Hand-over note, customer visit

The customer is a small firm that builds survey aircraft to order, about 60 a year, each for a single operator. It wants a six-rotor drone that carries a push-broom hyperspectral camera on a three-axis gimbal, for mapping crops and ground. Operators work from a van, often alone, and do their own repairs with hand tools. This is a premium product. Image quality and uptime come before price, but cost still counts at this volume.

What they need:

- 1500 mm wheelbase, motor to motor across the centre.
- Flying mass with the camera 16.7 kg. Never above 22 kg at take-off.
- 6 kg on the payload mount, gimbal included. Payloads are swapped without tools.
- 45 minutes of hover with the camera, on 1750 W from a 44.4 V supply.
- For the van, it packs down without tools. The body, with whatever stays on it, then fits a rack bay 700 mm wide, deep and high, and no loose piece is longer than 1 m.
- From 100 m up, the camera sees a strip at least 24 m wide, in ground lines no broader than 100 mm, from 400 to 1000 nm.
- The camera takes the operators' own C-mount lenses (25.4 mm, 32 threads an inch, 17.526 mm from flange to image).
- The gimbal holds the view through 40° of roll and 40° of pitch either way from straight down, turns at 150°/s, and follows any heading without having to unwind.
- On level ground the lens stays at least 25 mm clear, wherever the gimbal rests.
- It survives being set down at 1 m/s at full mass.
- Outdoor use from -10 to 45 °C, in damp air and dust.

Anything taken off for the van must not fit back where a rotor of the opposite rotation belongs, since that would crash the aircraft.

# The design

**Six rotors inside 1.5 m**

The wheelbase puts the rotors on a 750 mm radius, so neighbours also stand 750 mm apart. A 30-inch propeller (762 mm) would overlap. A 26-inch one fits, but ideal hover power goes as one over the diameter, so 1750 W would become about 1885 W. I take 28 inches, 711 mm, which leaves 39 mm between the tips of upright rotors, and about 33 mm at the closest pairs once they lean 3°.

At 22 kg each rotor lifts 36 N. I estimate that this takes 1.24 N m, against 1.55 N m rated for a 100 rpm/V outrunner. Its peak of 2.4 N m gives about 70 N, so six lift 43 kg, nearly twice the limit. The propeller sits directly on the motor. A reducer would add wear and gain nothing here.

Forty-five minutes at 1750 W is 1.31 kWh. Two packs of 22.2 V and 32 Ah in series hold 1.42 kWh.

**What carries the load**

A carbon monocoque would be lightest, but every shape needs laminating tools and skilled lay-up, for 60 aircraft a year. Load-bearing nylon is too soft. At about 2 GPa, a nylon tube bends 35 times as far as a carbon one of the same size. So I separate the jobs. A frame flies, and nylon skins keep the weather out. I pay for this in mass.

The frame is a box. Two 2 mm aluminium plates, deck and battery tray, lie 48 mm apart round six milled hub blocks. From each block a bought carbon tube, 40 x 38 mm, runs to an arm socket. Beyond the joint a 32 x 30 mm carbon spar runs to the motor. At full thrust the spar's root takes 70 N x 424 mm = 30 N m, or about 41 MPa in a section of 732 mm³. Stiffness matters more: the spar alone bends 70 x 424³ / (3 x 70 000 x 11 700) = 2.2 mm. I estimate the arms' bending modes at 23 to 33 Hz, below the 37 to 41 turns a second of hover. The rotors pass through that band on the way up, and again whenever one drops below (33/37)² = 80 % of its hover thrust, so it has to be tested, and the arms stiffened if they shake.

Nylon grows with damp and heat, by about 0.9 %. The body skin therefore ends 3 mm short of each socket's collar. Skins along the whole arms would carry no load and add 0.6 kg, so they cover the pods only. Each is fixed under its motor and ends in a short neck, which can slide on a foam seal round the spar.

**Arms that come off**

A folding hinge puts the whole bending moment on a small pin, and its wear tilts the rotor. I use a 56 mm spigot in a socket, drawn face to face by a fluted M66 ring turned by hand. The joint sees 70 N x 456 mm = 32 N m, spread over a 63 mm flange. With a pull of only 32 N m / 31.5 mm = 1 kN from the ring it would tip open. To keep the whole face shut takes about twice that, some 2.2 kN. Whether a hand can tighten the ring so far has to be tested. Power and signal meet in a plug in the middle.

Two pins enter notches in the socket. They lean the rotors 3° left and right in turn, which adds to the yaw torque. Their spacing differs for the two directions of rotation, so an arm goes only into a socket of its own kind. Plus lies on the same contact in all six.

**Standing up and setting down**

The camera hangs below the belly, so the belly stands 426 mm up. Each leg is one strut, leaning 21°, on a skid. Two 22 x 1.5 mm struts have a vertical stiffness of about 293 N/mm. A touchdown of 22 kg at 1 m/s brings 11 J, which gives 1.4 kN a leg and 13 g. At the socket's mouth that is 1380 N x 139 mm / 464 mm³ = 413 MPa, and the push along the strut adds 13 MPa. 6061-T6 yields near 275 MPa and would bend. 7075-T6 yields near 500 MPa, so struts and skids are 7075. Thumb screws release the legs. They cross the struts fore and aft, since a hole in the bent faces could treble the stress there, far past yield. What the holes meet instead is shear: 192 N m spread over 40 mm of socket puts about 3.7 kN on the strut 6 mm inside the mouth, where they lie. That is 76 MPa, up to four times as much at a hole's edge, and with the rest of the bending about 360 MPa. Each screw draws a tongue of the socket onto its strut, and the walls that take the bending stay whole.

**An imager that must hold still**

A 35 mm lens with a slit of 9.5 mm x 30 µm sees 27 m by 86 mm from 100 m. A 50 mm lens would see only 19 m, and a 25 mm lens would draw lines 120 mm broad. Behind the slit, collimator, grating and focusing lens stand in one 30 mm bore, set by turned spacers. A filter over the far rows blocks the grating's second order. A shim sets the detector's focus.

Geared servos are cheap, but 0.1° of backlash moves the view 175 mm on the ground, two whole lines. I use one direct drive of 52 mm three times, rated at 0.25 N m. The imager and cradle weigh about 1.1 kg, so 1 mm of imbalance asks for only 0.011 N m, and slots in cradle and shoe trim it. The yaw drive has a slip ring, since a cable loop would have to unwind. Twelve-volt power and data run on through hollow shafts.

The fork is 89 mm deep, while the lens tip reaches 133 mm from the pitch axis. The imager therefore cannot swing through the horizontal. A fork deep enough for that would load the roll bearings more. As it is, 15 N hangs up to 97.5 mm ahead of the front bearing, with 12 mm between bearings, which puts up to 137 N on it.

The gimbal hangs on four dampers from a plate bolted to the two front hub blocks, 90 mm ahead of the centre. An M60 ring releases it by hand.

**Making 60 a year**

Body and pod skins are moulded hollow in PA6 with a 2 mm wall and routed open, which needs one simple tool each. The canopy is formed ASA sheet with 20° of draft. Hoods, towers and pod cowls are printed in nylon powder, without tools. Plates are laser-cut. Blocks, carriers, fork and cradle are milled with open pockets, and couplings and drive parts are turned with their seats in as few chuckings as possible. Tubes are sawn. Motors, controllers, packs, connectors and optics are bought.

**Wiring, assembly and service**

The packs plug into a distribution board with a 30 A fuse for each arm, against a 23 A peak. Pairs run inside the tubes to 60 A controllers, whose fins lie open in the pod floors.

The deck drops into the body through the 330 mm hatch. Sockets and root tubes are bonded into the blocks in a jig, then come payload mount, legs and tray. Arms and gimbal are built apart and locked on. Propellers go on last, after the spin test. Four latches open the canopy to reach packs and plugs.

**Against the brief**

- Wheelbase: met, 1500 mm.
- Flying mass 16.7 kg: missed. I estimate 17.7 kg, the price of frame plus skins, even with the arms' skins cut back to the pods. The rest needs laminated carbon: are its tools worth it to the buyer?
- 22 kg limit with 6 kg hung: about 21.5 kg. To be weighed, since stronger dampers will take part of the reserve.
- 6 kg payload: 15 N a damper when level, rated 100 N. Met in hover, and the M60 ring swaps it without tools. The front motors work hardest, at about 1.31 N m.
- 45 minutes on 1750 W: not shown, and to be tested. It uses 92 % of the packs, but the brief sets it for 16.7 kg. Scaled by mass to the power 1.5, 17.7 kg takes 1910 W, or 1.43 kWh, more than they hold. Unless the rotors prove thriftier, mass must come off or the packs grow. At 22 kg, 2650 W would empty them in 32 minutes.
- Van: met in size; whether a hand can tighten the arms' rings enough is to be tested. Without arms it measures 592 x 541 x 586 mm. An arm with its propeller turned in line is about 845 mm long.
- Strip and line: met, 27 m and 86 mm. The spectral range rests on bought optics and is to be tested.
- C-mount: met for thread and slit distance. Balance and floor clearance hold for the 35 mm lens, 150 g and 50 mm long; other lenses are to be tested.
- Gimbal: met, ±45° roll, -45° to +55° pitch, endless yaw, 180°/s.
- Lens clearance: met, 38 mm straight down and over 30 mm at the worst tilt.
- Landing at 1 m/s: missed by calculation. The legs hold if both skids touch at once, at 426 MPa against 500; one skid first has yet to be worked out. But the roll drive's thin bearings stand only about 4 g (some 585 N static, against 137 N at rest), and the dampers see 190 N each at 13 g. Rubber can even magnify a push this slow, 27 ms for 22 kg on 293 N/mm, at worst to 1 + 1.77 x 11.8 = 22 g. Roll bearings and dampers must be sized for that, at some cost in mass and damping, then drop-tested and the image checked for shake. Such bearings don't fit inside the 23 mm stator, so the roll drive must grow, and the yaw bearings must be checked for the same shock.
- Heat, damp and dust: to be tested. The skins have their room to grow.
- Wrong arm: met by the pin spacing.
- Repairs with hand tools: met for motors, controllers and propellers, which are screwed on. Missed for the bonded tubes of frame, arms and legs: they need clamps, or will spare arms and legs and a return to the works do for the buyer?
- Cost: not costed.

The model below still has the weak roll drive and dampers. It can't be released until those parts are changed, the drop test and the other tests above are passed, the scales confirm 22 kg and the buyer has answered on the 16.7 kg and the repairs.

design.py (build123d, millimetres) builds the pieces and their assembly, and ends with product, the parts list, where each made piece names the folder of its shop programs. Its other words: bodies: what moves as one, the first standing still; joins: how the copies of a body hold; joints: a tree, each at 0 in the pose drawn; cables: drawn only; order: each copy with the way it comes from, and how far; show: about six seconds of the product at work; yearly: how many are made in a year; spec: the ratings, loads, sizes and flows of such a product; drives: what moves each axis; tools: tool points with their payload; balances: it walks, flies, swims or balances. Part 1 of 3:

FILE: design.py
"""Hexacopter of 1500 mm wheelbase with a push-broom hyperspectral imager on a three-axis gimbal."""
import functools
import math
from collections import namedtuple
from itertools import accumulate

from build123d import *

CUT, BOTH = Mode.SUBTRACT, Mode.INTERSECT
STANDING, HANGING = (Align.CENTER, Align.CENTER, Align.MIN), (Align.CENTER, Align.CENTER, Align.MAX)
UP, DOWN, RIGHT, LEFT, AFT, FORE = (0, 0, 1), (0, 0, -1), (1, 0, 0), (-1, 0, 0), (0, 1, 0), (0, -1, 0)
PITCH = {2: 0.4, 2.5: 0.45, 3: 0.5, 4: 0.7}
CLEAR = {2: 2.4, 2.5: 2.9, 3: 3.4, 4: 4.5}
# Like holes: mouths, direction, size, depth; drilled, tapped or reamed; blind or through.
Holes = namedtuple("Holes", "at along d depth kind blind", defaults=("drill", False))


def polar(r, angle):
    return r * math.cos(math.radians(angle)), r * math.sin(math.radians(angle))


def circle_of(d, count, start=0):
    return [polar(d / 2, start + 360 * k / count) for k in range(count)]


def corners(x, y):
    return [(x, y), (-x, y), (-x, -y), (x, -y)]


def level(points, z):
    return [(x, y, z) for x, y in points]


# ---- Layout: the nose points to -y
ROTOR_R, ARM_Z, CANT = 750, 480, 3
BLADE_ANGLES = [84, 81, 116, 85, 93, 87]  # from each arm
BOND, TUBE_BOND = 0.2, 0.1  # glue lines on moulded faces and on carbon tubes
CCW, CW = 1, -1

WALL = 2
BELLY, LEDGE, NOSE, HATCH_D = -54, 70, 228, 330
# Height, then radius at the arms, between the side arms, and at nose and tail
BODY_ROWS = [(BELLY, 192, 182, 198), (-46, 211, 196, 215), (-30, 231, 208, 231), (-5, 241, 213, 238),
             (18, 238, 213, 233), (38, 226, 209, 221), (56, 208, 201, 206), (LEDGE, 190, 190, 190)]
STUB_D, STUB_END, STUB_STRAIGHT, STUB_ROOT, STUB_ROOT_D = 69, 278, 19, 195, 92
STUB_GAP = 3  # room for the nylon skin to grow with heat and damp
NOSE_PANEL, PANEL_DEPTH, PANEL_FLARE = [(58, -36), (82, -15), (82, 3), (58, 25)], 28, 8  # half its outline
CANOPY_D, CANOPY_RISE, CANOPY_CROWN, CANOPY_KNEE, CANOPY_DRAFT, CANOPY_WALL = 374, 34, 590, 6, 20, 1.9
GASKET_T, GASKET_SHUT, GASKET_D, GASKET_BORE = 3, 2, 378, 362
HOOD_ANGLES = [210, 330, 30, 150]
HOOD_SPAN, HOOD_ARC, SKIN = 36, [(188, 72.5), (216, 57), (241, 33)], 2
LATCH_R, LATCH_Z, LATCH_TILT, LATCH_SCREWS = 204, 66, 30, [(-2, 0), (7, 0)]
KEEPER_TILT, KEEPER_T, KEEPER_RIVETS = 17, 1, [(-7, -4), (-7, 4)]
TOWER_R, TOWER_L, TOWER_W, TOWER_SHELF, TOWER_TOP = 233, 66, 46, 58, 71
PUCK_Y, PUCK_Z, PUCK_D = -217, 76, 56
# Height, centre, half width and half depth of the fairing under the puck
FAIRING_ROWS = [(14, -200, 80, 24), (30, -206, 58, 26), (46, -212, 29, 22), (61, PUCK_Y, 19, 19), (PUCK_Z, PUCK_Y, 24, 24)]
SKIRT_W, SKIRT_Z, SKIRT_RISE, SKIRT_R = 74, 25, 6, 4  # its skirt ends about 1 mm thick, not in a feather edge
LAMP_ANGLES, LAMP_R, LAMP_Z, LAMP_TILT = [(200, 16), (340, -16)], 219.1, 18, 8
WHIPS = [(138, -80), (-138, -80)]  # clear of the legs' thumb screws

# ---- Frame: deck and tray close a box round six hub blocks, and a carbon tube runs from each block to its arm socket
PLATE_T = 2
CARBON_WALL, ROOT_TUBE_D, TUBE_DROP, TUBE_SCREW_HOLE = 1, 40, 10, 3.2
HUB_R, HUB_L, HUB_W, HUB_H, HUB_FLANGE, HUB_WAIST, HUB_LIP = 135, 40, 46, 48, 8, 44, 2
HUB_PATTERN = corners((HUB_L - HUB_FLANGE) / 2, 19)
FLOOR = BELLY + WALL
DECK_TOP, TRAY_Z = -TUBE_DROP - HUB_H / 2, -TUBE_DROP + HUB_H / 2
DECK_Z = DECK_TOP - PLATE_T
LOW_POST, BELLY_SPACER, BELLY_POSTS = DECK_Z - FLOOR, DECK_Z - BELLY, [(56, 0), (-56, 0)]
HUB_BORE = [(0, 0), (18.5, 0), (18, 0.5), (18, HUB_LIP), (ROOT_TUBE_D / 2 + TUBE_BOND, HUB_LIP), (ROOT_TUBE_D / 2 + TUBE_BOND, HUB_L - 0.6),
            (ROOT_TUBE_D / 2 + TUBE_BOND + 0.6, HUB_L), (0, HUB_L)]
HUB_HOLES = [*(Holes([(s * HUB_H / 2, y, HUB_L / 2 + z) for z, y in HUB_PATTERN], (-s, 0, 0), 4, 8, "tap", True) for s in (1, -1)),
             Holes([(-HUB_WAIST / 2, 0, HUB_L / 2)], RIGHT, 3, 2.2, "tap")]


def hub_screws(stations, pattern=HUB_PATTERN):
    """Where the screws of those hub blocks stand, seen from above."""
    return [polar(math.hypot(HUB_R + x, y), 60 * k + math.degrees(math.atan2(y, HUB_R + x))) for k in stations for x, y in pattern]


PAYLOAD_POSTS = hub_screws([4], HUB_PATTERN[::2]) + hub_screws([5], HUB_PATTERN[1::2])
BELLY_SPACERS = hub_screws([0, 3]) + PAYLOAD_POSTS  # legs and payload are bolted to the blocks, metal on metal
DECK_SCREWS = [p for p in hub_screws(range(6)) if p not in BELLY_SPACERS]

# ---- Batteries and avionics
BATTERY, BATTERY_X = (92, 205, 66), 50
TRAY_SCREWS = [(x, y) for x, y in hub_screws(range(6)) if abs(x) > BATTERY_X + BATTERY[0] / 2 or abs(y) > BATTERY[1] / 2]  # none under a pack
STRAP_Y, STRAP_W, STRAP_T = 55, 20, 1.5
STOP_W, STOP_H, STOP_R = 54, 14, 2
STOP_Y = BATTERY[1] / 2 + GASKET_SHUT - STOP_R  # foam on each stop takes up the packs' scatter
POWER_BOARD, POWER_Y, POWER_POST, POWER_HOLES = (70, 120, 2), 87, 6, corners(30, 55)
BATTERY_SOCKETS, REGULATOR_SOCKETS, SENSE_PLUG = [(-16, 41), (16, 41)], [(-17, -55), (17, -55)], (0, -55)
SOCKET_PIN, SOCKET_PINS, PLUG_TOP = 6, [(0, -9), (0, 9)], 40  # QS8
LEAD_SOCKETS = [(28, -22), (28, -4), (-28, -4), (-28, -22), (-28, -40), (28, -40)]  # one for each arm
LEAD_PIN, LEAD_PINS, LEAD_PLUG_TOP = 4.2, [(0, 3.6), (0, -3.6)], 24  # XT60: plus, minus
CONTROLLER, GEL_T, GEL_PADS = (94, 44, 22), 3, corners(36, 13)
UNIT_R, UNIT_EAR = 110, 3
RECEIVER, RADIO, REGULATOR, COMPASS = (60, 40, 14), (60, 44, 18), (44, 24, 12), (32, 20, 8)
RECEIVER_AT, RADIO_AT, *REGULATORS_AT = [Rot(0, 0, angle) * Pos(UNIT_R, 0) for angle in (210, 330, 150, 30)]
COMPASS_AT = Pos(0, -134)

# ---- Arm coupling, z outward from the socket's face
SOCKET_NOSE, RING_THREAD, RING_PITCH, RING_D, FLANGE_T, COLLAR = 13, 66, 1.5, 74, 3, 15
FLUTES, FLUTE_D, FLUTE_DEPTH, RING_BACK, RING_FRONT = 24, 5, 11, -10.5, 6.5
COUPLING_R = STUB_END + STUB_GAP + SOCKET_NOSE
SLEEVE_R, SOCKET_END, STUB_SEAL_W = STUB_D / 2 - WALL - GASKET_SHUT, -31, 12  # foam takes up the moulded bore's scatter
THREAD_L, RELIEF_W, RELIEF_DEPTH = 8, 3, 1.1
ROOT_D, PILOT_D, PILOT_END = 56, 56, -22
STEM_R, STEM_BORE, STEM_FLOOR, PILOT_R = 25.2, 46, 28, PILOT_D / 2 - 0.03  # H8/f7 in the socket
SEAL_Z, SEAL_W, SEAL_R = -16, 2, 26.8
KEY_D, KEY_Z, NOTCH_W, NOTCH_DEPTH = 3, -10, 3.1, 12  # the keys enter before the thread and the contacts do
KEY_ANGLES = {CCW: [180, 270], CW: [180, 40]}  # their spacing lets an arm into sockets of its own rotation only
PIN_PRESS, CORD, GROOVE_DEPTH = 0.01, 1.5, 1.2
RAMP_L, RAMP_ANGLE = 1.5, 20  # ISO 3601-2 lead-in for the O-rings, which go on with silicone grease; tumbling rounds its edges
RAMP_H = RAMP_L * math.tan(math.radians(RAMP_ANGLE))
DRAG_Z = (FLANGE_T + RING_FRONT) / 2  # an O-ring in each ring's lip keeps it from shaking loose
INSERT_SEAT, RECEPTACLE_SEAT, CONTACT_DROP, PEG_D, RECEPTACLE_PEG = -14, -24, 8, 3, 20
# Hollow tenons that the carbon tubes are bonded and screwed to: tube, length, place of the screw
SPAR_D, TENON_WALL = 32, 2
SOCKET_TENON, SPIGOT_TENON, CARRIER_TENON = (ROOT_TUBE_D, 32, 16), (SPAR_D, 36, 16), (SPAR_D, 28, 9)
ROOT_TUBE_L = COUPLING_R + SOCKET_END - (HUB_R - HUB_L / 2 + HUB_LIP)


def tenon_radii(tube):
    outer = tube / 2 - CARBON_WALL
    return outer - TUBE_BOND, outer - TENON_WALL


def tenon_profile(tube, length, _):
    r, bore = tenon_radii(tube)
    return [(r, 0), (r, length - 0.6), (r - 0.6, length), (bore, length), (bore, 0)]


def tenon_hole(plane, tube, _, screw):
    return Holes([tuple(plane.from_local_coords((tenon_radii(tube)[0], 0, screw)))], tuple(-plane.x_dir), 3, TENON_WALL + 0.2, "tap")


def threaded_nose(d):
    """Outside of a socket from its face back: chamfer, thread and relief."""
    r, root = d / 2, d / 2 - RELIEF_DEPTH
    return [(root, 0), (r, -RELIEF_DEPTH), (r, -THREAD_L), (root, -THREAD_L), (root, -THREAD_L - RELIEF_W)]


def ring_profile(thread, neck, outer):
    r, o, lip, groove = thread / 2, outer / 2, neck / 2 + 0.2, neck / 2 + GROOVE_DEPTH
    near, far = DRAG_Z - SEAL_W / 2, DRAG_Z + SEAL_W / 2
    return [(lip, FLANGE_T), (lip, near), (groove, near), (groove, far), (lip, far), (lip, RING_FRONT),
            (o - 2, RING_FRONT), (o, RING_FRONT - 2), (o, RING_BACK + 1), (o - 1, RING_BACK),
            (r, RING_BACK), (r, 0), (r + 0.3, 0), (r + 0.3, FLANGE_T)]


# A shallow vee in the bore keeps the ends of the notches off the spigot's O-ring
SEAL_RELIEF = [(PILOT_D / 2, -NOTCH_DEPTH - RAMP_L), (PILOT_D / 2 + RAMP_H, -NOTCH_DEPTH), (PILOT_D / 2, RAMP_L - NOTCH_DEPTH)]
SOCKET_PROFILE = [(PILOT_D / 2 + 0.6, 0), *threaded_nose(RING_THREAD), (STUB_D / 2, -THREAD_L - RELIEF_W), (STUB_D / 2, -SOCKET_NOSE),
                  (SLEEVE_R, -SOCKET_NOSE), (SLEEVE_R, SOCKET_END), (0, SOCKET_END),
                  (0, RECEPTACLE_SEAT - 3), (PILOT_D / 2, RECEPTACLE_SEAT - 3), *SEAL_RELIEF, (PILOT_D / 2, -1.2)]
STEM_BLANK = 71  # its end is milled down to the tenon
SPIGOT_PROFILE = [(0, STEM_BLANK), (STEM_R, STEM_BLANK), (STEM_R, COLLAR), (ROOT_D / 2 - RAMP_H, COLLAR), (ROOT_D / 2, COLLAR - RAMP_L),
                  (ROOT_D / 2, FLANGE_T), (31.5, FLANGE_T), (31.5, 0), (PILOT_R, 0), (PILOT_R, SEAL_Z + SEAL_W / 2), (SEAL_R, SEAL_Z + SEAL_W / 2),
                  (SEAL_R, SEAL_Z - SEAL_W / 2), (PILOT_R, SEAL_Z - SEAL_W / 2), (PILOT_R, PILOT_END + 0.8), (PILOT_R - 0.8, PILOT_END),
                  (25.5, PILOT_END), (25.5, INSERT_SEAT), (STEM_BORE / 2, INSERT_SEAT), (STEM_BORE / 2, STEM_FLOOR), (0, STEM_FLOOR)]
RING_PROFILE = ring_profile(RING_THREAD, ROOT_D, RING_D)
SOCKET_SHOULDER = Plane((TUBE_DROP, 0, SOCKET_END), LEFT, DOWN)

SPAR_Z, SPAR_RISE, SPAR_TIP, SPAR_L = 25, 4, 49, 375
SPAR = Pos(0, 0, SPAR_Z) * Rot(0, -90 - SPAR_RISE, 0) * Pos(0, 0, SPAR_TIP)  # z from its tip to its root, x up
SPIGOT_SHOULDER = Plane(Rot(0, -90, 0) * Pos(ROTOR_R - COUPLING_R, 0, 0) * SPAR * Pos(0, 0, SPAR_L) * Rot(180, 0, 0))
# The pod's skin ends in a neck round the spar, on a foam seal, drawn squeezed: its length from the spar's tip, and its reach into the pod
NECK_D, NECK_L, NECK_IN, NECK_SEAL_W = SPAR_D + 2 * (GASKET_SHUT + WALL), 48, 13, 12
POD_BOTTOM, POD_TOP, POD_FILLET = -6, 47, 14
POD_ARC = [(50, POD_BOTTOM), (54, 16), (46, POD_TOP)]
SEAM_Z, SEAM_X, SEAM_R, SEAM_GAP, COWL_WALL = 20, -52, 8, 0.5, 1.8
MOUNT_D, MOUNT_T, MOUNT_POST, MOUNT_POSTS = 46, 2, 32, [(0, 27), (0, -27)]
MOUNT_Z = POD_BOTTOM + WALL + MOUNT_POST
MOTOR_Z = MOUNT_Z + MOUNT_T
CARRIER_W, CARRIER_GAP, CARRIER_T, CARRIER_FROM, CARRIER_TO, CARRIER_NECK = 33, 18, 13, -44, 17, 7  # its two prongs
COWL_SCREWS, COWL_BOSS = circle_of(93, 3), 7.5
ESC, ESC_R, ESC_FLANGE, POD_VENTS = (62, 34, 16), 6, 2, corners(16, 27)  # the controller's fins lie open in the pod's floor
ESC_Z = POD_BOTTOM - ESC_FLANGE
MOTOR_D, MOTOR_H, MOTOR_SCREWS = 86, 29, circle_of(36, 4, 45)
MOTOR_STACK, MOTOR_STACK_Z = 13, 8
MOTOR_BEARINGS = [2, 16]
PROP_SCREWS, PROP_PILOT, PROP_HUB_T, PROP_PLATE_T = circle_of(23, 4, 45), 10, 7, 2.5
PROP_PLATE_PROFILE = [(PROP_PILOT / 2 + 0.05, 0), (19, 0), (19, 1.5), (18, PROP_PLATE_T), (PROP_PILOT / 2 + 0.05, PROP_PLATE_T)]
# Radius, chord, blade angle, thickness, height of the leading edge
BLADE_ROWS = [(12, 28, 0, 5, 3), (26, 30, 2, 5, 3.5), (42, 36, 12, 5, 6), (60, 48, 22, 4.5, 8.5), (85, 60, 22, 4.5, 10.5), (120, 66, 17.5, 4.5, 11),
              (170, 64, 13, 4, 10.5), (225, 56, 10, 3.5, 10), (280, 44, 8, 3, 9.5), (325, 31, 6.5, 2.2, 9), (355.5, 14, 6, 1.2, 8.5)]
ARM_HOLES = [Holes(level(MOUNT_POSTS, POD_BOTTOM), UP, 5.5, WALL + 1), Holes(level(POD_VENTS, POD_BOTTOM), UP, 10, WALL + 1),  # air for the motor
             Holes([(-80, 0, -1)], UP, 3, WALL + 1)]  # drain at the neck's lowest point
CARRIER_HOLES = Holes(level(MOTOR_SCREWS, MOUNT_Z), DOWN, CLEAR[4], CARRIER_T)

SKID_X, SKID_Z, LEAN = 283, 13, 21
SKID_D, SKID_L, STRUT_D, TUBE_WALL, CAP_L = 16, 484, 22, 1.5, 32
LEG_L = (ARM_Z + BELLY - SKID_Z) / math.cos(math.radians(LEAN))
LEG_X = SKID_X - LEG_L * math.sin(math.radians(LEAN))
TEE_D, TEE_L, TEE_R, TEE_SHOULDER, TEE_TOP, TEE_SEAT, TEE_SCREW_Z = 30, 40, 11.5, 12, 32, 10, 22
LEG_STEP, LEG_SEAT, LEG_LOCK, LEG_MOUTH = 12, 14, 48, 54  # from the belly down the strut
LEG_BLOCK_L, LEG_BLOCK_W, LEG_FLANGE_W, LEG_FLANGE_T, LEG_INNER, THUMB_L = 48, 29, 50, 8, 17, 35
LEG_BOSS = (23, 21)  # for the thumb screw's thread, between the leg screws
LEG_OFFSET = HUB_R - LEG_X
LEG_SCREWS = [(x + LEG_OFFSET, y) for x, y in HUB_PATTERN]
LEG_SLIT, LEG_JAW, LEG_JAW_W = 2, 28, 12  # two slits free a jaw, which the thumb screw draws onto the strut
STRUT_L = round(LEG_L - LEG_SEAT - TEE_SEAT, 1)
TEE_HOLES = [Holes([(0, -TEE_D / 2, TEE_SCREW_Z)], AFT, CLEAR[3], 5), Holes([(0, TEE_D / 2, TEE_SCREW_Z)], FORE, 3, 4, "tap")]
STRUT_HOLES = [*(Holes([(0, s * STRUT_D / 2, TEE_SCREW_Z - TEE_SEAT)], (0, -s, 0), CLEAR[3], 3) for s in (1, -1)),
               *(Holes([(0, s * STRUT_D / 2, LEG_L - LEG_LOCK - TEE_SEAT)], (0, -s, 0), 4.3, 3) for s in (1, -1))]  # out of the bending
LEANING = Plane.XY.rotated((0, -LEAN, 0))
LEG_FLANGE_HOLES = Holes(level(LEG_SCREWS, 0), DOWN, CLEAR[4], LEG_FLANGE_T)
LEG_LOCK_HOLES = [Holes([tuple(LEANING.from_local_coords((0, -LEG_BLOCK_W / 2, -LEG_LOCK)))], AFT, 4.3, 8),
                  Holes([tuple(LEANING.from_local_coords((0, STRUT_D / 2 - 1, -LEG_LOCK)))], AFT, 4, 12, "tap")]

# ---- Gimbal drive, z from the output face to the cover
DRIVE_D, DRIVE_L, BELL_L, BELL_FLOOR, DRIVE_FLOOR, CAVITY_D = 52, 36, 20, 5, 24, 43
DRIVE_R, SEAT_R = DRIVE_D / 2, 18.99 / 2  # 19 N7 for bearing 6800
DRIVE_BEARINGS, STATOR_Z, STACK, END_TURNS = [6, 18], 8, 10, 1.5
FLANGE_SCREWS, COVER_SCREWS, DRIVER_SCREWS = corners(7, 7), circle_of(47.4, 4, 45), [(0, 17), (0, -17)]
DRIVER_D, DRIVER_BORE, DRIVER_T, DRIVER_POST, PHASE_HOLE = 42, 14, 1, 3, (-17, 0)
BAR_W, BAR_T, COVER_FLOOR, COVER_PILOT, PILOT_HEAD = 22, 7, 4, 1.2, 14
# Pico-EZmate sockets, 1.65 high with their plugs. The widest plug, 6.6 x 1.2, passes the shaft and the side port
PLUG_R, POWER_IN, SIGNAL_IN, POWER_OUT, SIGNAL_OUT = 15.8, -19, 19, 126, 60
SHAFT_BORE, LEAD_Z, BUSH_D, BUSH_BORE, BUSH_L = 7, 31.2, 7, 5, 4.8
DRIVER_TOP = DRIVE_FLOOR + DRIVER_POST + DRIVER_T
SHAFT_TOP, MAGNET = 30, (13, 9, 4)
SLIP_D, SLIP_Z, SLIP_L, SLIP_STUB, SLIP_SCREWS, SLIP_LEADS = 12.5, 31.5, 16, 5, [(0, 10), (0, -10)], [(10.8, 0), (-10.8, 0)]
COVER_T = COVER_FLOOR + BAR_T
SHAFT_THREAD, SHAFT_PITCH, NUT_Z, NUT_T, NUT_FLATS = 10, 0.75, 23, 3.5, 13
HOUSING_PROFILE = [(9.8, 6), (11.1, 6), (11.48, 6.4), (11.48, STATOR_Z + STACK), (13, STATOR_Z + STACK), (13, 20.5),
                   (DRIVE_R - 0.4, 20.5), (DRIVE_R, 20.9),
                   (DRIVE_R, DRIVE_L), (CAVITY_D / 2 + 0.3, DRIVE_L), (CAVITY_D / 2, DRIVE_L - 0.3), (CAVITY_D / 2, DRIVE_FLOOR),
                   (9.8, DRIVE_FLOOR), (SEAT_R, DRIVE_FLOOR - 0.3), (SEAT_R, 18), (8.5, 18), (8.5, 11), (SEAT_R, 11), (SEAT_R, 6.3)]
BELL_PROFILE = [(6.4, 0), (DRIVE_R - 1, 0), (DRIVE_R, 1), (DRIVE_R, BELL_L - 0.4), (DRIVE_R - 0.4, BELL_L), (23.9, BELL_L), (23.5, BELL_L - 0.4),
                (23.5, STATOR_Z), (22, STATOR_Z), (22, BELL_FLOOR), (6, BELL_FLOOR), (6, 0.4)]
SHAFT_PROFILE = [(SHAFT_BORE / 2 + 0.8, -2), (PILOT_HEAD / 2 - 0.5, -2), (PILOT_HEAD / 2 - 0.02, -1.5), (PILOT_HEAD / 2 - 0.02, 0), (6.02, 0), (6.02, 5.4), (5.8, 6),
                 (5, 6), (5, 26.2), (4.7, 26.5), (MAGNET[1] / 2 - 0.02, 26.5), (MAGNET[1] / 2 - 0.02, SHAFT_TOP),
                 (SHAFT_BORE / 2 + 0.5, SHAFT_TOP), (SHAFT_BORE / 2, SHAFT_TOP - 1), (SHAFT_BORE / 2, -1.2)]
NUT_PROFILE = [(SHAFT_THREAD / 2, 0), (6.3, 0), (7.5, 1.2), (7.5, NUT_T), (SHAFT_THREAD / 2, NUT_T)]
COVER_PROFILE = [(0, -COVER_PILOT), (CAVITY_D / 2 - 0.33, -COVER_PILOT), (CAVITY_D / 2 - 0.03, 0.3 - COVER_PILOT), (CAVITY_D / 2 - 0.03, 0),
                 (DRIVE_R, 0), (DRIVE_R, COVER_T - 1.5), (DRIVE_R - 1.5, COVER_T), (0, COVER_T)]
HOUSING_HOLES = [Holes(level(COVER_SCREWS, DRIVE_L), DOWN, 2.5, 7, "tap", True), Holes(level(DRIVER_SCREWS, DRIVE_FLOOR), DOWN, 2, 3.5, "tap"),
                 Holes(level([PHASE_HOLE], DRIVE_FLOOR), DOWN, 4, 3.5), Holes([(DRIVE_R, 0, LEAD_Z)], LEFT, BUSH_D, 5)]
BELL_HOLES = Holes(level(FLANGE_SCREWS, 0), UP, 3, BELL_FLOOR, "tap")
COVER_HOLES = [Holes(level(FLANGE_SCREWS, COVER_FLOOR), DOWN, 3, COVER_FLOOR + COVER_PILOT, "tap"),
               Holes(level(COVER_SCREWS, COVER_FLOOR), DOWN, CLEAR[2.5], COVER_FLOOR)]

# ---- Payload mount
GIMBAL_Y, GIMBAL_YAW = -90, -30  # how far ahead of the centre it hangs
PAYLOAD_T, DAMPER_H, DAMPER_PLATE_T, DAMPERS, LEAD_HOLE = 5, 12, 3, corners(38, 36), 14
RELEASE_THREAD, RELEASE_D, RELEASE_H, RELEASE_NECK, RELEASE_BORE, RELEASE_PILOT = 60, 67, 15, 17, 38, 8
RELEASE_SCREWS, RELEASE_KEY, RELEASE_PEG, RELEASE_FLOOR = circle_of(48, 4, 45), (23, 0), (15.5, 0), 15
RELEASE_PIN_L, RELEASE_PIN_OUT = 18, 12  # the pin enters before the ring's thread can catch
RELEASE_RING_PROFILE = ring_profile(RELEASE_THREAD, DRIVE_D, RELEASE_D)
RELEASE_SOCKET_PROFILE = [(RELEASE_BORE / 2 + 0.6, 0), *threaded_nose(RELEASE_THREAD), (31.5, -THREAD_L - RELIEF_W), (31.5, -RELEASE_H),
                          (12, -RELEASE_H), (12, -13), (RELEASE_BORE / 2, -13), (RELEASE_BORE / 2, -0.6)]
RELEASE_SPIGOT_PROFILE = [(16, -RELEASE_PILOT), (RELEASE_BORE / 2 - 0.8, -RELEASE_PILOT), (RELEASE_BORE / 2 - 0.03, 0.8 - RELEASE_PILOT),
                          (RELEASE_BORE / 2 - 0.03, 0), (28.5, 0), (28.5, FLANGE_T), (DRIVE_R, FLANGE_T),
                          (DRIVE_R, RELEASE_NECK - RAMP_L), (DRIVE_R - RAMP_H, RELEASE_NECK),
                          (CAVITY_D / 2 - 0.03, RELEASE_NECK), (CAVITY_D / 2 - 0.03, RELEASE_NECK + COVER_PILOT - 0.3),
                          (CAVITY_D / 2 - 0.33, RELEASE_NECK + COVER_PILOT), (SLIP_D / 2 + 0.1, RELEASE_NECK + COVER_PILOT),
                          (SLIP_D / 2 + 0.1, RELEASE_FLOOR), (15, RELEASE_FLOOR), (15, -4), (16, -4)]
RELEASE_SOCKET_HOLES = [Holes(level(RELEASE_SCREWS, -RELEASE_H), UP, 3, 6.5, "tap", True), Holes(level([RELEASE_KEY], 0), DOWN, 3.1, RELEASE_H),
                        Holes(level([RELEASE_PEG], -RELEASE_H), UP, PEG_D + 0.1, 2)]
RELEASE_SPIGOT_HOLES = [Holes(level(COVER_SCREWS, 0), UP, 4.8, 2.6, "counterbore", True), Holes(level(COVER_SCREWS, 0), UP, 2.7, RELEASE_NECK),
                        Holes(level([RELEASE_KEY], 0), UP, KEY_D - PIN_PRESS, RELEASE_PIN_L - RELEASE_PIN_OUT, "ream", True)]
SLIP_HOLES = [Holes(level(at, RELEASE_NECK + COVER_PILOT), DOWN, d, RELEASE_NECK + COVER_PILOT - RELEASE_FLOOR, kind)
              for at, d, kind in ((SLIP_SCREWS, 2, "tap"), (SLIP_LEADS, SHAFT_BORE, "drill"))]

# ---- Gimbal links: x along the pitch axis, y along the roll axis
YAW_Z = ARM_Z + BELLY - PAYLOAD_T - DAMPER_H - DAMPER_PLATE_T - RELEASE_H - RELEASE_NECK - DRIVE_L
ROLL_DROP, ROLL_FACE, IMAGER_X, IMAGER_Y = 167, 62, -13.6, -27  # the offsets balance roll and yaw
HANGER_Y, HANGER_NOSE, HANGER_KNEE, FORK_KNEE = ROLL_FACE + DRIVE_L + COVER_FLOOR, -32, 42, 22
CRADLE_W, CRADLE_H, CRADLE_T, CHEEK_T, CHEEK_BACK = 88, 52, 4, 5, 24
FORK_BACK, FORK_RIGHT, FORK_LEFT = ROLL_FACE - IMAGER_Y, CRADLE_W / 2 + DRIVE_L + COVER_FLOOR, -CRADLE_W / 2 - 1
PITCH_RANGE, PITCH_STOP_R, STOP_SLEEVE_D = (-45, 55), 18.5, 6  # a sleeved screw in an arc of the cradle's cheek
ROLL_STOPS, ROLL_POST_D, ROLL_POST_L = [(0, 32), (0, -32)], 8, 45  # two sleeved posts meet the hanging arm at 59 degrees
PIVOT_SEAT, PIVOT_SEAT_L, PIVOT_SHOULDER = 8.99, 6, 10  # 9 N7 for bearing 684, whose inner ring floats on the pin
HANGER_HOLES = [Holes(level(FLANGE_SCREWS, 0), DOWN, CLEAR[3], BAR_T), Holes([(0, 0, 0)], DOWN, PILOT_HEAD, BAR_T, "ream"),
                Holes([(x, HANGER_Y + BAR_T, z - ROLL_DROP) for x, z in FLANGE_SCREWS], FORE, CLEAR[3], BAR_T)]
FORK_HOLES = [Holes([(x - IMAGER_X, FORK_BACK, z) for x, z in FLANGE_SCREWS], FORE, CLEAR[3], BAR_T),
              Holes([(-IMAGER_X, FORK_BACK, 0)], FORE, PILOT_HEAD, BAR_T, "ream"),
              Holes([(FORK_RIGHT + BAR_T, y, z) for y, z in FLANGE_SCREWS], LEFT, CLEAR[3], BAR_T),
              Holes([(x - IMAGER_X, FORK_BACK, z) for z, x in ROLL_STOPS], FORE, 4, BAR_T, "tap"),
              Holes([(FORK_LEFT - BAR_T, PITCH_STOP_R, 0)], RIGHT, 3, BAR_T, "tap")]
PIVOT_BORE = [(0, 0), (PIVOT_SEAT / 2 + 0.4, 0), (PIVOT_SEAT / 2, 0.4), (PIVOT_SEAT / 2, PIVOT_SEAT_L), (3.9, PIVOT_SEAT_L), (3.9, BAR_T), (0, BAR_T)]

# ---- Imager, z up the optical axis from the pitch axis
BARREL_W, BARREL_EDGE, BARREL_BOTTOM, BARREL_TOP, OPTIC_D = 42, 2.5, -79, 57, 30
OPTIC_THREAD, OPTIC_PITCH, OPTIC_THREAD_L = 32, 0.75, 8
BARREL_END = [(OPTIC_THREAD / 2, 0), (OPTIC_THREAD / 2, OPTIC_THREAD_L), (16.2, OPTIC_THREAD_L), (16.2, OPTIC_THREAD_L + 2),
              (15.6, OPTIC_THREAD_L + 2), (OPTIC_D / 2, OPTIC_THREAD_L + 2.5)]  # thread, relief, lead-in
BARREL_BORE = [(r, BARREL_BOTTOM + z) for r, z in BARREL_END] + [(r, BARREL_TOP - z) for r, z in BARREL_END[::-1]]
STRIP_W, STRIP_T, STRIP_SCREWS, IMAGER_SCREWS = 22, 1, [32, -32], [15, -15]
STRIP_KNEE, STRIP_TAB, STRIP_BEND = BARREL_TOP - 1.4, 23, 1  # the cover runs on under the head
SHOE_W, SHOE_L, SHOE_T, SHOE_TRAVEL = 16, 80, 5, 3  # its slots trim the balance up and down, the cradle's sideways
TRIM_Y, TRIM_Z = 2, -1.2  # they put the centre of mass on the pitch axis
CRADLE_FACE = TRIM_Y - BARREL_W / 2 - SHOE_T
C_THREAD, C_PITCH, C_FLANGE = 25.4, 25.4 / 32, 17.526  # C-mount
MOUNT_FLANGE, LENS_D, LENS_L = 3, 36, 50
LENS_Z = BARREL_BOTTOM - MOUNT_FLANGE
SLIT_T, ACHROMAT_T, GRATING_T, RETAINER_T, FILTER_T, SHIM_T = 4, 8, 20, 3.5, 1, 1  # the shim is picked at calibration, 0.5 to 1.5
SLIT_Z, SLIT_L, SLIT_PIN = LENS_Z + C_FLANGE, 9.5, 2  # the foil lies in its cell's lower face
COLLIMATOR_FOCUS, CAMERA_FOCUS = 33.4, 38.4  # back focal lengths of the two achromats
LENS_MOUNT_PROFILE = [(C_THREAD / 2, 0), (18.5, 0), (19, 0.5), (19, MOUNT_FLANGE), (15.4, MOUNT_FLANGE), (15.4, 4.5), (OPTIC_THREAD / 2, 4.5),
                      (OPTIC_THREAD / 2, 8.5), (OPTIC_D / 2 - 0.03, 10), (OPTIC_D / 2 - 0.03, 17), (14.5, C_FLANGE), (10, C_FLANGE), (10, 7.5),
                      (12.9, 7.5), (12.9, 5.5), (C_THREAD / 2, 5.5)]
RETAINER_PROFILE = [(12.5, 0), (OPTIC_THREAD / 2, 0), (OPTIC_THREAD / 2, RETAINER_T), (12.5, RETAINER_T)]
RETAINER_HOLES = Holes(level(circle_of(28, 2), RETAINER_T), DOWN, 1.2, 2, "drill", True)
HEAD_W, HEAD_R, TAPER_H, BASE_H, BASE_FLOOR, BAND_H, LID_H, LID_WALL = 76, 6, 17, 27, 3, 11, 24, 1.5
HEAD_SCREWS, BASE_SCREWS, COMPUTER_SCREWS, DETECTOR_SCREWS = corners(32.5, 32.5), corners(15, 15), corners(23, 23), [(-14, 0), (14, 0)]
BASE_POCKETS = [(40, BASE_FLOOR), (56, 10), (72, 18)]  # width, floor
BAND_Z = BARREL_TOP + BASE_H
LID_Z = BAND_Z + BAND_H
SPREADER_TOP, THERMAL_PAD_T = LID_H - LID_WALL - 1, 1.5  # the lid squeezes the pad onto the computer's heat spreader
DETECTOR, DETECTOR_Z = (34, 22), BARREL_TOP + BASE_FLOOR + SHIM_T
SENSOR_Z = DETECTOR_Z - 1
LONG_SPACER = COLLIMATOR_FOCUS - SLIT_T
SHORT_SPACER = round((SENSOR_Z - FILTER_T / 3 - CAMERA_FOCUS - SLIT_Z - COLLIMATOR_FOCUS - 2 * ACHROMAT_T - GRATING_T) / 2, 2)
HEAD_PORT, DATA_PORT = (0, 24), (13, 7.5)  # for the leads; for a USB-C plug
IMU_AT, IMU_SCREWS = (30, 17), [(-4.5, 0), (4.5, 0)]
BALANCE_SLOTS = [(-12, 15, 40), (-4, 0, 28), (-12, -15, 40)]  # x, z, length
BARREL_HOLES = [Holes(level(BASE_SCREWS, BARREL_TOP), DOWN, 3, 6.5, "tap", True),
                Holes([(0, STRIP_T - BARREL_W / 2, z) for z in STRIP_SCREWS], AFT, 3, 5.2, "tap"),
                Holes([(0, STRIP_T - BARREL_W / 2, SLIT_Z + SLIT_T / 2)], AFT, SLIT_PIN, 5.2, "ream")]
BASE_HOLES = [Holes(level(BASE_SCREWS, 0), UP, CLEAR[3], BASE_FLOOR), Holes(level(DETECTOR_SCREWS, 0), UP, 2, BASE_FLOOR, "tap"),
              Holes([(0, 0, 0)], UP, 18, BASE_FLOOR), Holes(level(HEAD_SCREWS, BASE_H), DOWN, CLEAR[3], 6)]
BASE_PORT = Holes(level([HEAD_PORT], BASE_POCKETS[1][1]), DOWN, BUSH_D, BASE_POCKETS[1][1])
LID_HOLES = Holes(level(HEAD_SCREWS, 0), UP, 3, 6, "tap", True)
CRADLE_HOLES = [Holes([(CRADLE_W / 2, y, z) for y, z in FLANGE_SCREWS], LEFT, CLEAR[3], CHEEK_T),
                Holes([(CRADLE_W / 2, 0, 0)], LEFT, PILOT_HEAD, CHEEK_T, "ream"),
                Holes([(-CRADLE_W / 2, y, z) for y, z in FLANGE_SCREWS], RIGHT, 6.5, CHEEK_T),  # for the screwdriver
                Holes([(IMU_AT[0] + x, CRADLE_FACE - CRADLE_T, IMU_AT[1]) for x, _ in IMU_SCREWS], AFT, 2, CRADLE_T, "tap"),
                Holes([(IMU_AT[0] + IMU_SCREWS[0][0], CRADLE_FACE - CRADLE_T, -IMU_AT[1])], AFT, CLEAR[3], CRADLE_T)]
PIVOT_THREAD, PIVOT_RECESS = Holes([(-CRADLE_W / 2, 0, 0)], RIGHT, 3, CHEEK_T, "tap"), Holes([(-CRADLE_W / 2, 0, 0)], RIGHT, 4, PIVOT_SHOULDER - BAR_T - 1)

# ---- Places
HUB = Pos(0, 0, ARM_Z)
SPOKES = [Rot(0, 0, 60 * k) * Rot(CANT * (-1) ** k, 0, 0) for k in range(6)]
COUPLINGS = [HUB * spoke * Pos(COUPLING_R, 0, 0) * Rot(0, 90, 0) for spoke in SPOKES]
SOCKETS = [HUB * Rot(0, 0, 60 * k) * Pos(COUPLING_R, 0, 0) * Rot(0, 90, 0) for k in range(6)]
ROOT_TUBES = [socket * SOCKET_SHOULDER.location for socket in SOCKETS]
BLOCKS = [socket * Pos(TUBE_DROP, 0, HUB_R - HUB_L / 2 - COUPLING_R) for socket in SOCKETS]
PODS = [HUB * spoke * Pos(ROTOR_R, 0, 0) for spoke in SPOKES]
SPARS = [pod * SPAR for pod in PODS]
MOTORS = [pod * Pos(0, 0, MOTOR_Z) for pod in PODS]
ROTORS = [motor * Rot(0, 0, angle) for motor, angle in zip(MOTORS, BLADE_ANGLES)]
SIDES = [Rot(0, 0, 0), Rot(0, 0, 180)]
LEGS = [side * Pos(SKID_X, 0, SKID_Z) * Rot(0, -LEAN, 0) for side in SIDES]
LEG_ROOTS = [HUB * side * Pos(LEG_X, 0, BELLY) for side in SIDES]
TOWERS = [HUB * side * Pos(TOWER_R, 0, 0) for side in SIDES]
CANOPY = HUB * Pos(0, 0, LEDGE + GASKET_SHUT)
HOODS = [HUB * Rot(0, 0, angle) for angle in HOOD_ANGLES]
LATCH = Pos(LATCH_R, 0, LATCH_Z) * Rot(0, LATCH_TILT, 0)
KEEPER = Pos(0, 0, CANOPY_RISE - CANOPY_CROWN) * Rot(0, KEEPER_TILT, 0) * Pos(0, 0, CANOPY_CROWN)
KEEPERS = [Rot(0, 0, angle) * KEEPER for angle in HOOD_ANGLES]
LAMPS = [Rot(0, 0, angle) * Pos(LAMP_R, 0, LAMP_Z) * Rot(0, 0, skew) * Rot(0, 90 - LAMP_TILT, 0) for angle, skew in LAMP_ANGLES]
DECK = HUB * Pos(0, 0, DECK_TOP)
POWER = DECK * Pos(0, POWER_Y, POWER_POST)
FLIP = Rot(180, 0, 0)
PAYLOAD = HUB * Pos(0, GIMBAL_Y, BELLY - PAYLOAD_T)
DAMPED = PAYLOAD * Pos(0, 0, -DAMPER_H - DAMPER_PLATE_T)
RELEASE = DAMPED * Pos(0, 0, -RELEASE_H) * FLIP
YAW = Pos(0, GIMBAL_Y, YAW_Z) * Rot(0, 0, GIMBAL_YAW)
IMAGER = YAW * Pos(IMAGER_X, IMAGER_Y, -ROLL_DROP)
ROLL = YAW * Plane((0, ROLL_FACE, -ROLL_DROP), UP, AFT).location
TILT = IMAGER * Plane((CRADLE_W / 2, 0, 0), AFT, RIGHT).location
DRIVES, OUTPUTS = [Pos(0, GIMBAL_Y, YAW_Z), ROLL, TILT], [YAW, ROLL, TILT]
BARREL = IMAGER * Pos(0, TRIM_Y, TRIM_Z)
FRONT = BARREL * Pos(0, -BARREL_W / 2, 0) * Rot(90, 0, 0)
SHOE = FRONT * Pos(0, -TRIM_Z, 0)
LEAD_PORT = Pos(DRIVE_R, 0, LEAD_Z) * Rot(0, 90, 0)
TIES = [*(YAW * Pos(0, HANGER_Y + BAR_T / 2, z) for z in (-60, -120)), IMAGER * Plane((FORK_RIGHT + BAR_T / 2, 47, 0), UP, AFT).location]
PIVOT = IMAGER * Pos(FORK_LEFT - BAR_T, 0, 0) * Rot(0, 90, 0)


def spot(place, point=(0, 0, 0)):
    return [round(v, 3) for v in (place * Pos(*point)).position]


def way(place, direction=UP):
    return [round(v, 6) for v in (place * Pos(*direction)).position - place.position]


def flanks(d, z):
    """Places of two screws that face each other across a tube."""
    return [Pos(0, s * d / 2, z) * Rot(-90 * s, 0, 0) for s in (1, -1)]


BELLY_HOLES = [Holes(level(BELLY_POSTS, BELLY), UP, 5.5, WALL + 1), Holes(level(BELLY_SPACERS, BELLY), UP, 13, WALL + 1),  # room for the nylon to swell
               Holes(level(WHIPS, BELLY), UP, 6.5, WALL + 1), Holes([(0, GIMBAL_Y, BELLY)], UP, LEAD_HOLE, WALL + 1)]
SHELL_HOLES = [*(Holes([spot(Rot(0, 0, a), (214, y, 36)) for y in (-20, 0, 20)], way(Rot(0, 0, a), LEFT), 10, 12) for a in HOOD_ANGLES),  # vents
               *(Holes([spot(lamp, (0, 0, 2))], way(lamp, DOWN), 6, 12) for lamp in LAMPS),
               Holes([(s * (TOWER_R + 22), 0, 38) for s in (1, -1)], DOWN, 5, 9), Holes([(0, PUCK_Y + 6, 55)], DOWN, 5, 14),  # antenna leads
               Holes([(0, NOSE, 0)], FORE, 7.2, WALL + 1)]  # arming switch
CANOPY_HOLES = [Holes([spot(keeper, p) for p in level(KEEPER_RIVETS, 0)], way(keeper, DOWN), 2.2, 3) for keeper in KEEPERS]


# ======== Features
def drill(*sets):
    """Holes in the piece being built. Blind tapped and reamed ones have their pilot below them."""
    for holes in sets:
        with Locations(*[Plane(tuple(mouth), z_dir=tuple(holes.along)) for mouth in holes.at]):
            Cylinder(holes.d / 2, holes.depth, align=STANDING, mode=CUT)
            if holes.blind and holes.kind in ("tap", "ream"):
                Cylinder(pilot(holes) / 2, holes.depth + 1.5, align=STANDING, mode=CUT)


def pilot(holes):
    return round(20 * (holes.d - {"tap": PITCH.get(holes.d), "ream": 0.2}.get(holes.kind, 0))) / 20


def half_section(profile):
    with BuildSketch(Plane.XZ) as section:
        Polygon(*profile, align=None)
    return section.sketch


def disc(d, z0, z1, at=((0, 0),), mode=Mode.ADD):
    with Locations(*level(at, z0)):
        Cylinder(d / 2, z1 - z0, align=STANDING, mode=mode)


def slab(w, l, z0, z1, r=0, at=((0, 0),), mode=Mode.ADD):
    with BuildSketch(Plane.XY.offset(z0)) as outline:
        with Locations(*at):
            RectangleRounded(w, l, r) if r else Rectangle(w, l)
    extrude(outline.sketch, z1 - z0, mode=mode)


def turned(profile, *holes):
    with BuildPart() as piece:
        revolve(half_section(profile), Axis.Z)
        drill(*holes)
    return piece.part


def sleeve(d, bore, length):
    with BuildPart() as piece:
        disc(d, 0, length)
        disc(bore, 0, length, mode=CUT)
    return piece.part


def tenon(plane, sizes, through):
    """A hollow tenon on that shoulder of the piece being built; its bore goes on through the wall behind it."""
    with Locations(plane):
        add(turned(tenon_profile(*sizes)))
        if through:
            Cylinder(tenon_radii(sizes[0])[1], through, align=HANGING, mode=CUT)


def carbon_tube(d, length, *screws):
    """Stock tube, cut to length; its screw holes are spotted from the fittings."""
    with BuildPart() as tube:
        add(sleeve(d, d - 2 * CARBON_WALL, length))
        drill(Holes([(d / 2, 0, z) for z in screws], LEFT, TUBE_SCREW_HOLE, 2 * CARBON_WALL))
    return tube.part


# ======== Body
def inset(rows, wall):
    """The body's rows, one wall further in."""
    inner = []
    for k, (z, *radii) in enumerate(rows):
        below, above = rows[max(k - 1, 0)], rows[min(k + 1, len(rows) - 1)]
        lift = wall * ((k == 0) - (k == len(rows) - 1))
        slopes = [(b - a) / (above[0] - below[0]) for a, b in zip(below[1:], above[1:])]
        inner.append((z + lift, *(r + s * lift - wall * math.hypot(1, s) for r, s in zip(radii, slopes))))
    return inner


@functools.cache
def body_form(wall=0, end=STUB_END):
    """The dome with its nose panel and six flared stubs; with a wall, the room inside it."""
    with BuildPart() as stub:
        with BuildSketch(Plane.XZ):
            with BuildLine():
                neck, root = (STUB_END - STUB_STRAIGHT, wall - STUB_D / 2), (STUB_ROOT, wall - STUB_ROOT_D / 2)
                Polyline(root, (STUB_ROOT, 0), (end, 0), (end, neck[1]), neck)
                TangentArc(neck, root, tangent=(-1, 0))
            make_face()
        revolve(axis=Axis.X)
    with BuildPart() as panel:
        for depth in (0, PANEL_DEPTH):
            with BuildSketch(Plane.XZ.offset(NOSE + 1 - depth)) as outline:
                Polygon(*NOSE_PANEL, *[(-x, z) for x, z in NOSE_PANEL[::-1]], align=None)
                fillet(outline.vertices(), 12)
                offset(amount=(depth - 1) * PANEL_FLARE / PANEL_DEPTH - wall * math.hypot(1, PANEL_FLARE / PANEL_DEPTH))
        loft(ruled=True)
    with BuildPart() as form:
        for z, arm, side, nose in inset(BODY_ROWS, wall):
            with BuildSketch(Plane.XY.offset(z)):
                with BuildLine():
                    points = [polar(r, 90 + 30 * k) for k, r in enumerate([nose, arm, side, arm, side, arm] * 2)]
                    tangents = [Vector(-y, x) * math.pi / 6 for x, y in points]
                    add(Edge.make_spline([Vector(p) for p in points], tangents, periodic=True, parameters=list(range(13)), scale=False))
                make_face()
        loft()
        add(panel.part)
        Box(2 * ROTOR_R, 2 * (NOSE - wall), ROTOR_R, mode=BOTH)
        with PolarLocations(0, 6):
            add(stub.part)
    return form.part


def make_body_shell():
    with BuildPart() as shell:
        add(body_form())
        add(body_form(WALL, STUB_END + 1), mode=CUT)
        disc(HATCH_D, LEDGE - 2 * WALL, LEDGE + 1, mode=CUT)
        drill(*BELLY_HOLES, *SHELL_HOLES)
    return shell.part


def canopy_form(wall=0, below=0):
    with BuildPart() as form:
        with BuildSketch(Plane.XZ) as section:
            rim, lean = CANOPY_D / 2 - wall / math.cos(math.radians(CANOPY_DRAFT)), math.tan(math.radians(CANOPY_DRAFT))
            Polygon((0, -20), (rim + 20 * lean, -20), (rim - 50 * lean, 50), (0, 50), align=None)
            with Locations((0, CANOPY_RISE - CANOPY_CROWN)):
                Circle(CANOPY_CROWN - wall, mode=BOTH)
            fillet(section.vertices().sort_by(Axis.X)[-2], CANOPY_KNEE - wall)
        revolve(axis=Axis.Z)
        split(bisect_by=Plane.XY.offset(-below))
    return form.part


def make_canopy():
    with BuildPart() as canopy:
        add(canopy_form())
        add(canopy_form(CANOPY_WALL, 1), mode=CUT)
        drill(*CANOPY_HOLES)
    return canopy.part


def make_canopy_gasket():
    return sleeve(GASKET_D, GASKET_BORE, GASKET_T)


def make_vent_hood():
    """An eave over three vents, open below, with the pad of a canopy latch."""
    with BuildPart() as hood:
        for drop, span, mode in ((0, HOOD_SPAN, Mode.ADD), (3.5, HOOD_SPAN - 1.4, CUT)):
            with BuildSketch(Plane.XZ.rotated((0, 0, -span / 2))):
                with BuildLine():
                    top, middle, lip = [(r, z - drop) for r, z in HOOD_ARC]
                    ThreePointArc(top, middle, lip)
                    Polyline(lip, (lip[0] + drop, lip[1] - 3), (top[0], lip[1] - 3), top)
                make_face()
            revolve(axis=Axis.Z, revolution_arc=span, mode=mode)
        with Locations(LATCH):
            Box(24, 14, 18, align=HANGING)
            with Locations(*LATCH_SCREWS):
                Cylinder(0.85, 12, align=HANGING, mode=CUT)
        add(body_form(-BOND), rotation=(0, 0, -HOOD_ANGLES[2]), mode=CUT)
        disc(2 * BODY_ROWS[-1][1] + 4, 0, LEDGE + 10, mode=CUT)
    return hood.part


def make_antenna_tower():
    with BuildPart() as tower:
        slab(TOWER_L, TOWER_W, 15, TOWER_TOP, 8)
        slab(TOWER_L - 2 * SKIN, TOWER_W - 2 * SKIN, 15, TOWER_SHELF - SKIN, 6, mode=CUT)
        slab(TOWER_L - 2 * SKIN, TOWER_W - 2 * SKIN, TOWER_SHELF, TOWER_TOP, 6, mode=CUT)
        disc(6, TOWER_SHELF - SKIN, TOWER_SHELF, [(22, 0)], CUT)
        with Locations((-TOWER_R, 0, 0)):
            add(body_form(-BOND), mode=CUT)
    return tower.part

def make_tower_lid():
    with BuildPart() as lid:
        slab(TOWER_L + 3, TOWER_W + 3, 0, 2.5, 9.5)
        fillet(lid.edges().group_by(Axis.Z)[-1], 1.5)
        slab(TOWER_L - 2 * SKIN - 0.5, TOWER_W - 2 * SKIN - 0.5, -2, 0, 5.75)
        slab(TOWER_L - 4 * SKIN, TOWER_W - 4 * SKIN, -2, 0, 4, mode=CUT)
    return lid.part


def make_nose_fairing():
    with BuildPart() as fairing:
        for z, y, half_width, half_depth in FAIRING_ROWS:
            with BuildSketch(Plane.XY.offset(z)):
                with Locations((0, y - PUCK_Y)):
                    Ellipse(half_width, half_depth)
        loft()
        with BuildSketch(Plane.XZ) as skirt:
            with BuildLine():
                hem = SagittaArc((SKIRT_W / 2, SKIRT_Z + SKIRT_RISE), (-SKIRT_W / 2, SKIRT_Z + SKIRT_RISE), SKIRT_RISE)
                Polyline(hem @ 0, (SKIRT_W / 2, PUCK_Z + 1), (-SKIRT_W / 2, PUCK_Z + 1), hem @ 1)
            make_face()
            fillet(skirt.vertices().group_by(Axis.Y)[0], SKIRT_R)
        extrude(amount=PUCK_D, both=True, mode=BOTH)
        disc(30, 44, PUCK_Z, mode=CUT)
        with Locations((0, -PUCK_Y, 0)):
            add(body_form(-BOND), mode=CUT)
    return fairing.part


def make_compass_puck():
    with BuildPart() as puck:
        disc(PUCK_D, 0, 10)
        fillet(puck.edges().sort_by(Axis.Z)[-1], 6)
        chamfer(puck.edges().sort_by(Axis.Z)[0], 2.5)
        disc(29.6, -5, 0)
    return puck.part


def make_heading_antenna():
    with BuildPart() as antenna:
        slab(38, 38, 0, 2, 4)
        slab(32, 32, 2, 8, 3)
    return antenna.part


def make_canopy_latch():
    """Over-centre draw latch, shut: base, lever and wire bail."""
    x, _, z = spot(LATCH.inverse() * HUB.inverse() * CANOPY * KEEPER, (-0.8, 0, KEEPER_T + 0.8))
    with BuildPart() as latch:
        slab(23, 11, 0, 6, 2)
        slab(17, 7, 1.5, 6, at=[(2, 0)], mode=CUT)
        slab(10, 11, 4.8, 6, 2, [(15.6, 0)])
        slab(4, 7, 4.8, 6, at=[(12.5, 0)])
        with BuildSketch(Plane.XZ):
            SlotCenterPoint(((x - 8) / 2, (z + 5) / 2), (x, z), 1.6)
        extrude(amount=5, both=True)
        slab(40, 6.8, -5, 8, at=[(-31.5, 0)], mode=CUT)
        with Locations((x, 0, z)):
            Cylinder(0.78, 9, rotation=(90, 0, 0))
        disc(2.4, 0, 1.5, LATCH_SCREWS, CUT)
    return latch.part


def make_latch_keeper():
    with BuildPart() as keeper:
        slab(14, 14, 0, KEEPER_T, 2, [(-4, 0)])
        slab(1.5, 6, KEEPER_T, 5.5, at=[(0.75, 0)])
        disc(2.2, 0, KEEPER_T, KEEPER_RIVETS, CUT)
    return keeper.part


def make_position_lamp():
    with BuildPart() as lamp:
        disc(9, 0, 5)
        fillet(lamp.edges().sort_by(Axis.Z)[-1], 4)
        disc(5.9, -12, 0)
    return lamp.part


def make_whip_antenna():
    with BuildPart() as whip:
        revolve(half_section([(0, 9), (3.175, 9), (3.175, 0), (5, 0), (5, -28), (4.5, -30), (3.8, -100), (0, -100)]), Axis.Z)  # SMA bulkhead, 1/4-36
        fillet(whip.edges().filter_by(GeomType.CIRCLE).sort_by(Axis.Z)[0], 3)
    return whip.part


def make_arming_switch():
    with BuildPart() as switch:
        disc(9.5, -14, -WALL)
        disc(7, -WALL, 3)
        disc(4, 3, 8)
        slab(6, 0.6, -19, -14)
    return switch.part


# ======== Frame and avionics
def feet(size, at=Pos()):
    """The two screws of a boxed unit."""
    return [tuple(spot(at, (s * (size[0] / 2 - 4), 0, 0))[:2]) for s in (1, -1)]


UNIT_FEET = [p for size, at in [(RECEIVER, RECEIVER_AT), (RADIO, RADIO_AT), (COMPASS, COMPASS_AT), *((REGULATOR, at) for at in REGULATORS_AT)]
             for p in feet(size, at)]
POWER_FEET = [(x, y + POWER_Y) for x, y in POWER_HOLES]
DECK_HOLES = Holes(level(UNIT_FEET + POWER_FEET, PLATE_T), DOWN, 3, PLATE_T, "tap")


def make_hub_block():
    with BuildPart() as block:
        disc(HUB_WAIST, 0, HUB_L)
        for z in (0, HUB_L - HUB_FLANGE):
            slab(HUB_H, HUB_W, z, z + HUB_FLANGE, 1)
        revolve(half_section(HUB_BORE), Axis.Z, mode=CUT)
        drill(*HUB_HOLES)
    return block.part


def frame_outline():
    """Deck and tray reach over all six blocks, and pass the hatch."""
    with BuildSketch() as outline:
        Polygon(*hub_screws(range(6), [(HUB_L / 2 + 2, s * (HUB_W / 2 + 3)) for s in (-1, 1)]), align=None)
        fillet(outline.vertices(), 6)
    return outline.sketch


def make_deck():
    with BuildPart() as deck:
        extrude(frame_outline(), PLATE_T)
        disc(52, 0, PLATE_T, [(0, 100), (0, -94)], CUT)
        disc(36, 0, PLATE_T, [spot(at)[:2] for at in (RECEIVER_AT, RADIO_AT)], CUT)
        disc(22, 0, PLATE_T, [spot(at)[:2] for at in REGULATORS_AT], CUT)
        disc(28, 0, PLATE_T, corners(*polar(60, 30)) + [(0, 0), (0, 48), (0, -46)] + circle_of(2 * HUB_R, 6), CUT)
        disc(CLEAR[4], 0, PLATE_T, hub_screws(range(6)) + BELLY_POSTS, CUT)
        drill(DECK_HOLES)
    return deck.part


def tray_floor():
    with BuildPart() as tray:
        extrude(frame_outline(), PLATE_T)
        slab(STOP_W + 8, 70, 0, PLATE_T, 1.5, [(0, STOP_Y + 30), (0, -STOP_Y - 30)], CUT)
        slab(STOP_W, 2 * STOP_Y, 0, PLATE_T)
        disc(100, 0, PLATE_T, corners(*polar(182, 30)), CUT)
        disc(54, 0, PLATE_T, corners(54, 42) + [(0, 0)], CUT)
        slab(4, STRAP_W + 1, 0, PLATE_T, 1, corners(BATTERY_X + BATTERY[0] / 2 + 1.5, STRAP_Y), CUT)
        slab(2 * BATTERY_X - BATTERY[0] + 1, STRAP_W + 1, 0, PLATE_T, 1, [(0, STRAP_Y), (0, -STRAP_Y)], CUT)
        disc(28, 0, PLATE_T, circle_of(2 * HUB_R, 6), CUT)
        disc(CLEAR[4], 0, PLATE_T, TRAY_SCREWS, CUT)
    return tray.part


def make_battery_tray():
    with BuildPart() as tray:
        add(tray_floor())
        with BuildSketch(Plane.YZ):
            with Locations((0, STOP_H)):
                RectangleRounded(2 * (STOP_Y + STOP_R + PLATE_T), 2 * STOP_H, STOP_R + PLATE_T)
                RectangleRounded(2 * (STOP_Y + STOP_R), 2 * (STOP_H - PLATE_T), STOP_R, mode=CUT)
                Rectangle(2 * STOP_Y, 2 * STOP_H, mode=CUT)
            Rectangle(2 * HUB_R, 2 * STOP_H, mode=BOTH)
        extrude(amount=STOP_W / 2, both=True)
    return tray.part


def make_battery_pad():
    return pad(STOP_W - 4, STOP_H - 5, GASKET_T)


def make_battery():
    with BuildPart() as battery:
        Box(*BATTERY, align=STANDING)
        fillet(battery.edges(), 4)
    return battery.part


def make_battery_strap():
    with BuildPart() as strap:
        with BuildSketch(Plane.XZ):
            with Locations((0, (BATTERY[2] + PLATE_T) / 2)):
                RectangleRounded(BATTERY[0] + 2 * STRAP_T, BATTERY[2] + PLATE_T + 2 * STRAP_T, 2)
                RectangleRounded(BATTERY[0], BATTERY[2] + PLATE_T, 0.5, mode=CUT)
        extrude(amount=STRAP_W / 2, both=True)
        slab(40, STRAP_W, BATTERY[2] + PLATE_T + STRAP_T, BATTERY[2] + PLATE_T + 2 * STRAP_T)
    return strap.part


def make_power_board():
    with BuildPart() as board:
        slab(*POWER_BOARD[:2], 0, POWER_BOARD[2], 4)
        disc(3.2, 0, POWER_BOARD[2], POWER_HOLES, CUT)
        for sockets, pins, d in ((BATTERY_SOCKETS, SOCKET_PINS, SOCKET_PIN), (LEAD_SOCKETS, LEAD_PINS, LEAD_PIN)):
            disc(d + 0.3, 0, POWER_BOARD[2], [(x, y + dy) for x, y in sockets for _, dy in pins], CUT)
    return board.part


def make_battery_socket():
    with BuildPart() as socket:
        slab(15, 36, 0, 20, 2)
        slab(12, 33, 5, 20, 1, mode=CUT)
        disc(SOCKET_PIN, -3, 0, SOCKET_PINS)
    return socket.part


def make_battery_plug():
    with BuildPart() as plug:
        slab(12.04, 33.04, 5.5, 20, 1)
        slab(15, 36, 20, PLUG_TOP, 2)
    return plug.part


def keyed_shell(w, l, z0, z1, mode=Mode.ADD):
    """The outline of an XT60, bevelled at its minus pole."""
    with BuildSketch(Plane.XY.offset(z0)) as outline:
        Rectangle(w, l)
        chamfer(outline.vertices().group_by(Axis.Y)[0], 0.3 * w)
    extrude(outline.sketch, z1 - z0, mode=mode)


def make_lead_socket():
    with BuildPart() as socket:
        keyed_shell(8, 15.5, 0, 8)
        keyed_shell(6, 13.5, 8, 15.5)
        disc(LEAD_PIN, -3, 0, LEAD_PINS)
    return socket.part


def make_lead_plug():
    with BuildPart() as plug:
        keyed_shell(8, 15.5, 8, LEAD_PLUG_TOP)
        keyed_shell(5.96, 13.46, 8, 16, CUT)
    return plug.part


def make_flight_controller():
    with BuildPart() as unit:
        slab(*CONTROLLER[:2], 0, 14, 4)
        slab(38, 38, 14, CONTROLLER[2], 3)
        slab(5, 10, 10, 14, at=corners(27, 12) + corners(38, 12), mode=CUT)
    return unit.part


def boxed_unit(size):
    """A finned case with an ear at each end."""
    with BuildPart() as unit:
        slab(size[0], size[1], 0, size[2], 3)
        slab(size[0] - 20, 2, size[2] - 1.5, size[2], at=[(0, y) for y in range(6 - size[1] // 2, size[1] // 2 - 4, 4)], mode=CUT)
        slab(9, 8, UNIT_EAR, size[2], at=feet(size), mode=CUT)
        disc(CLEAR[3], 0, UNIT_EAR, feet(size), CUT)
    return unit.part


def pad(w, l, t):
    with BuildPart() as piece:
        slab(w, l, 0, t, 1)
    return piece.part
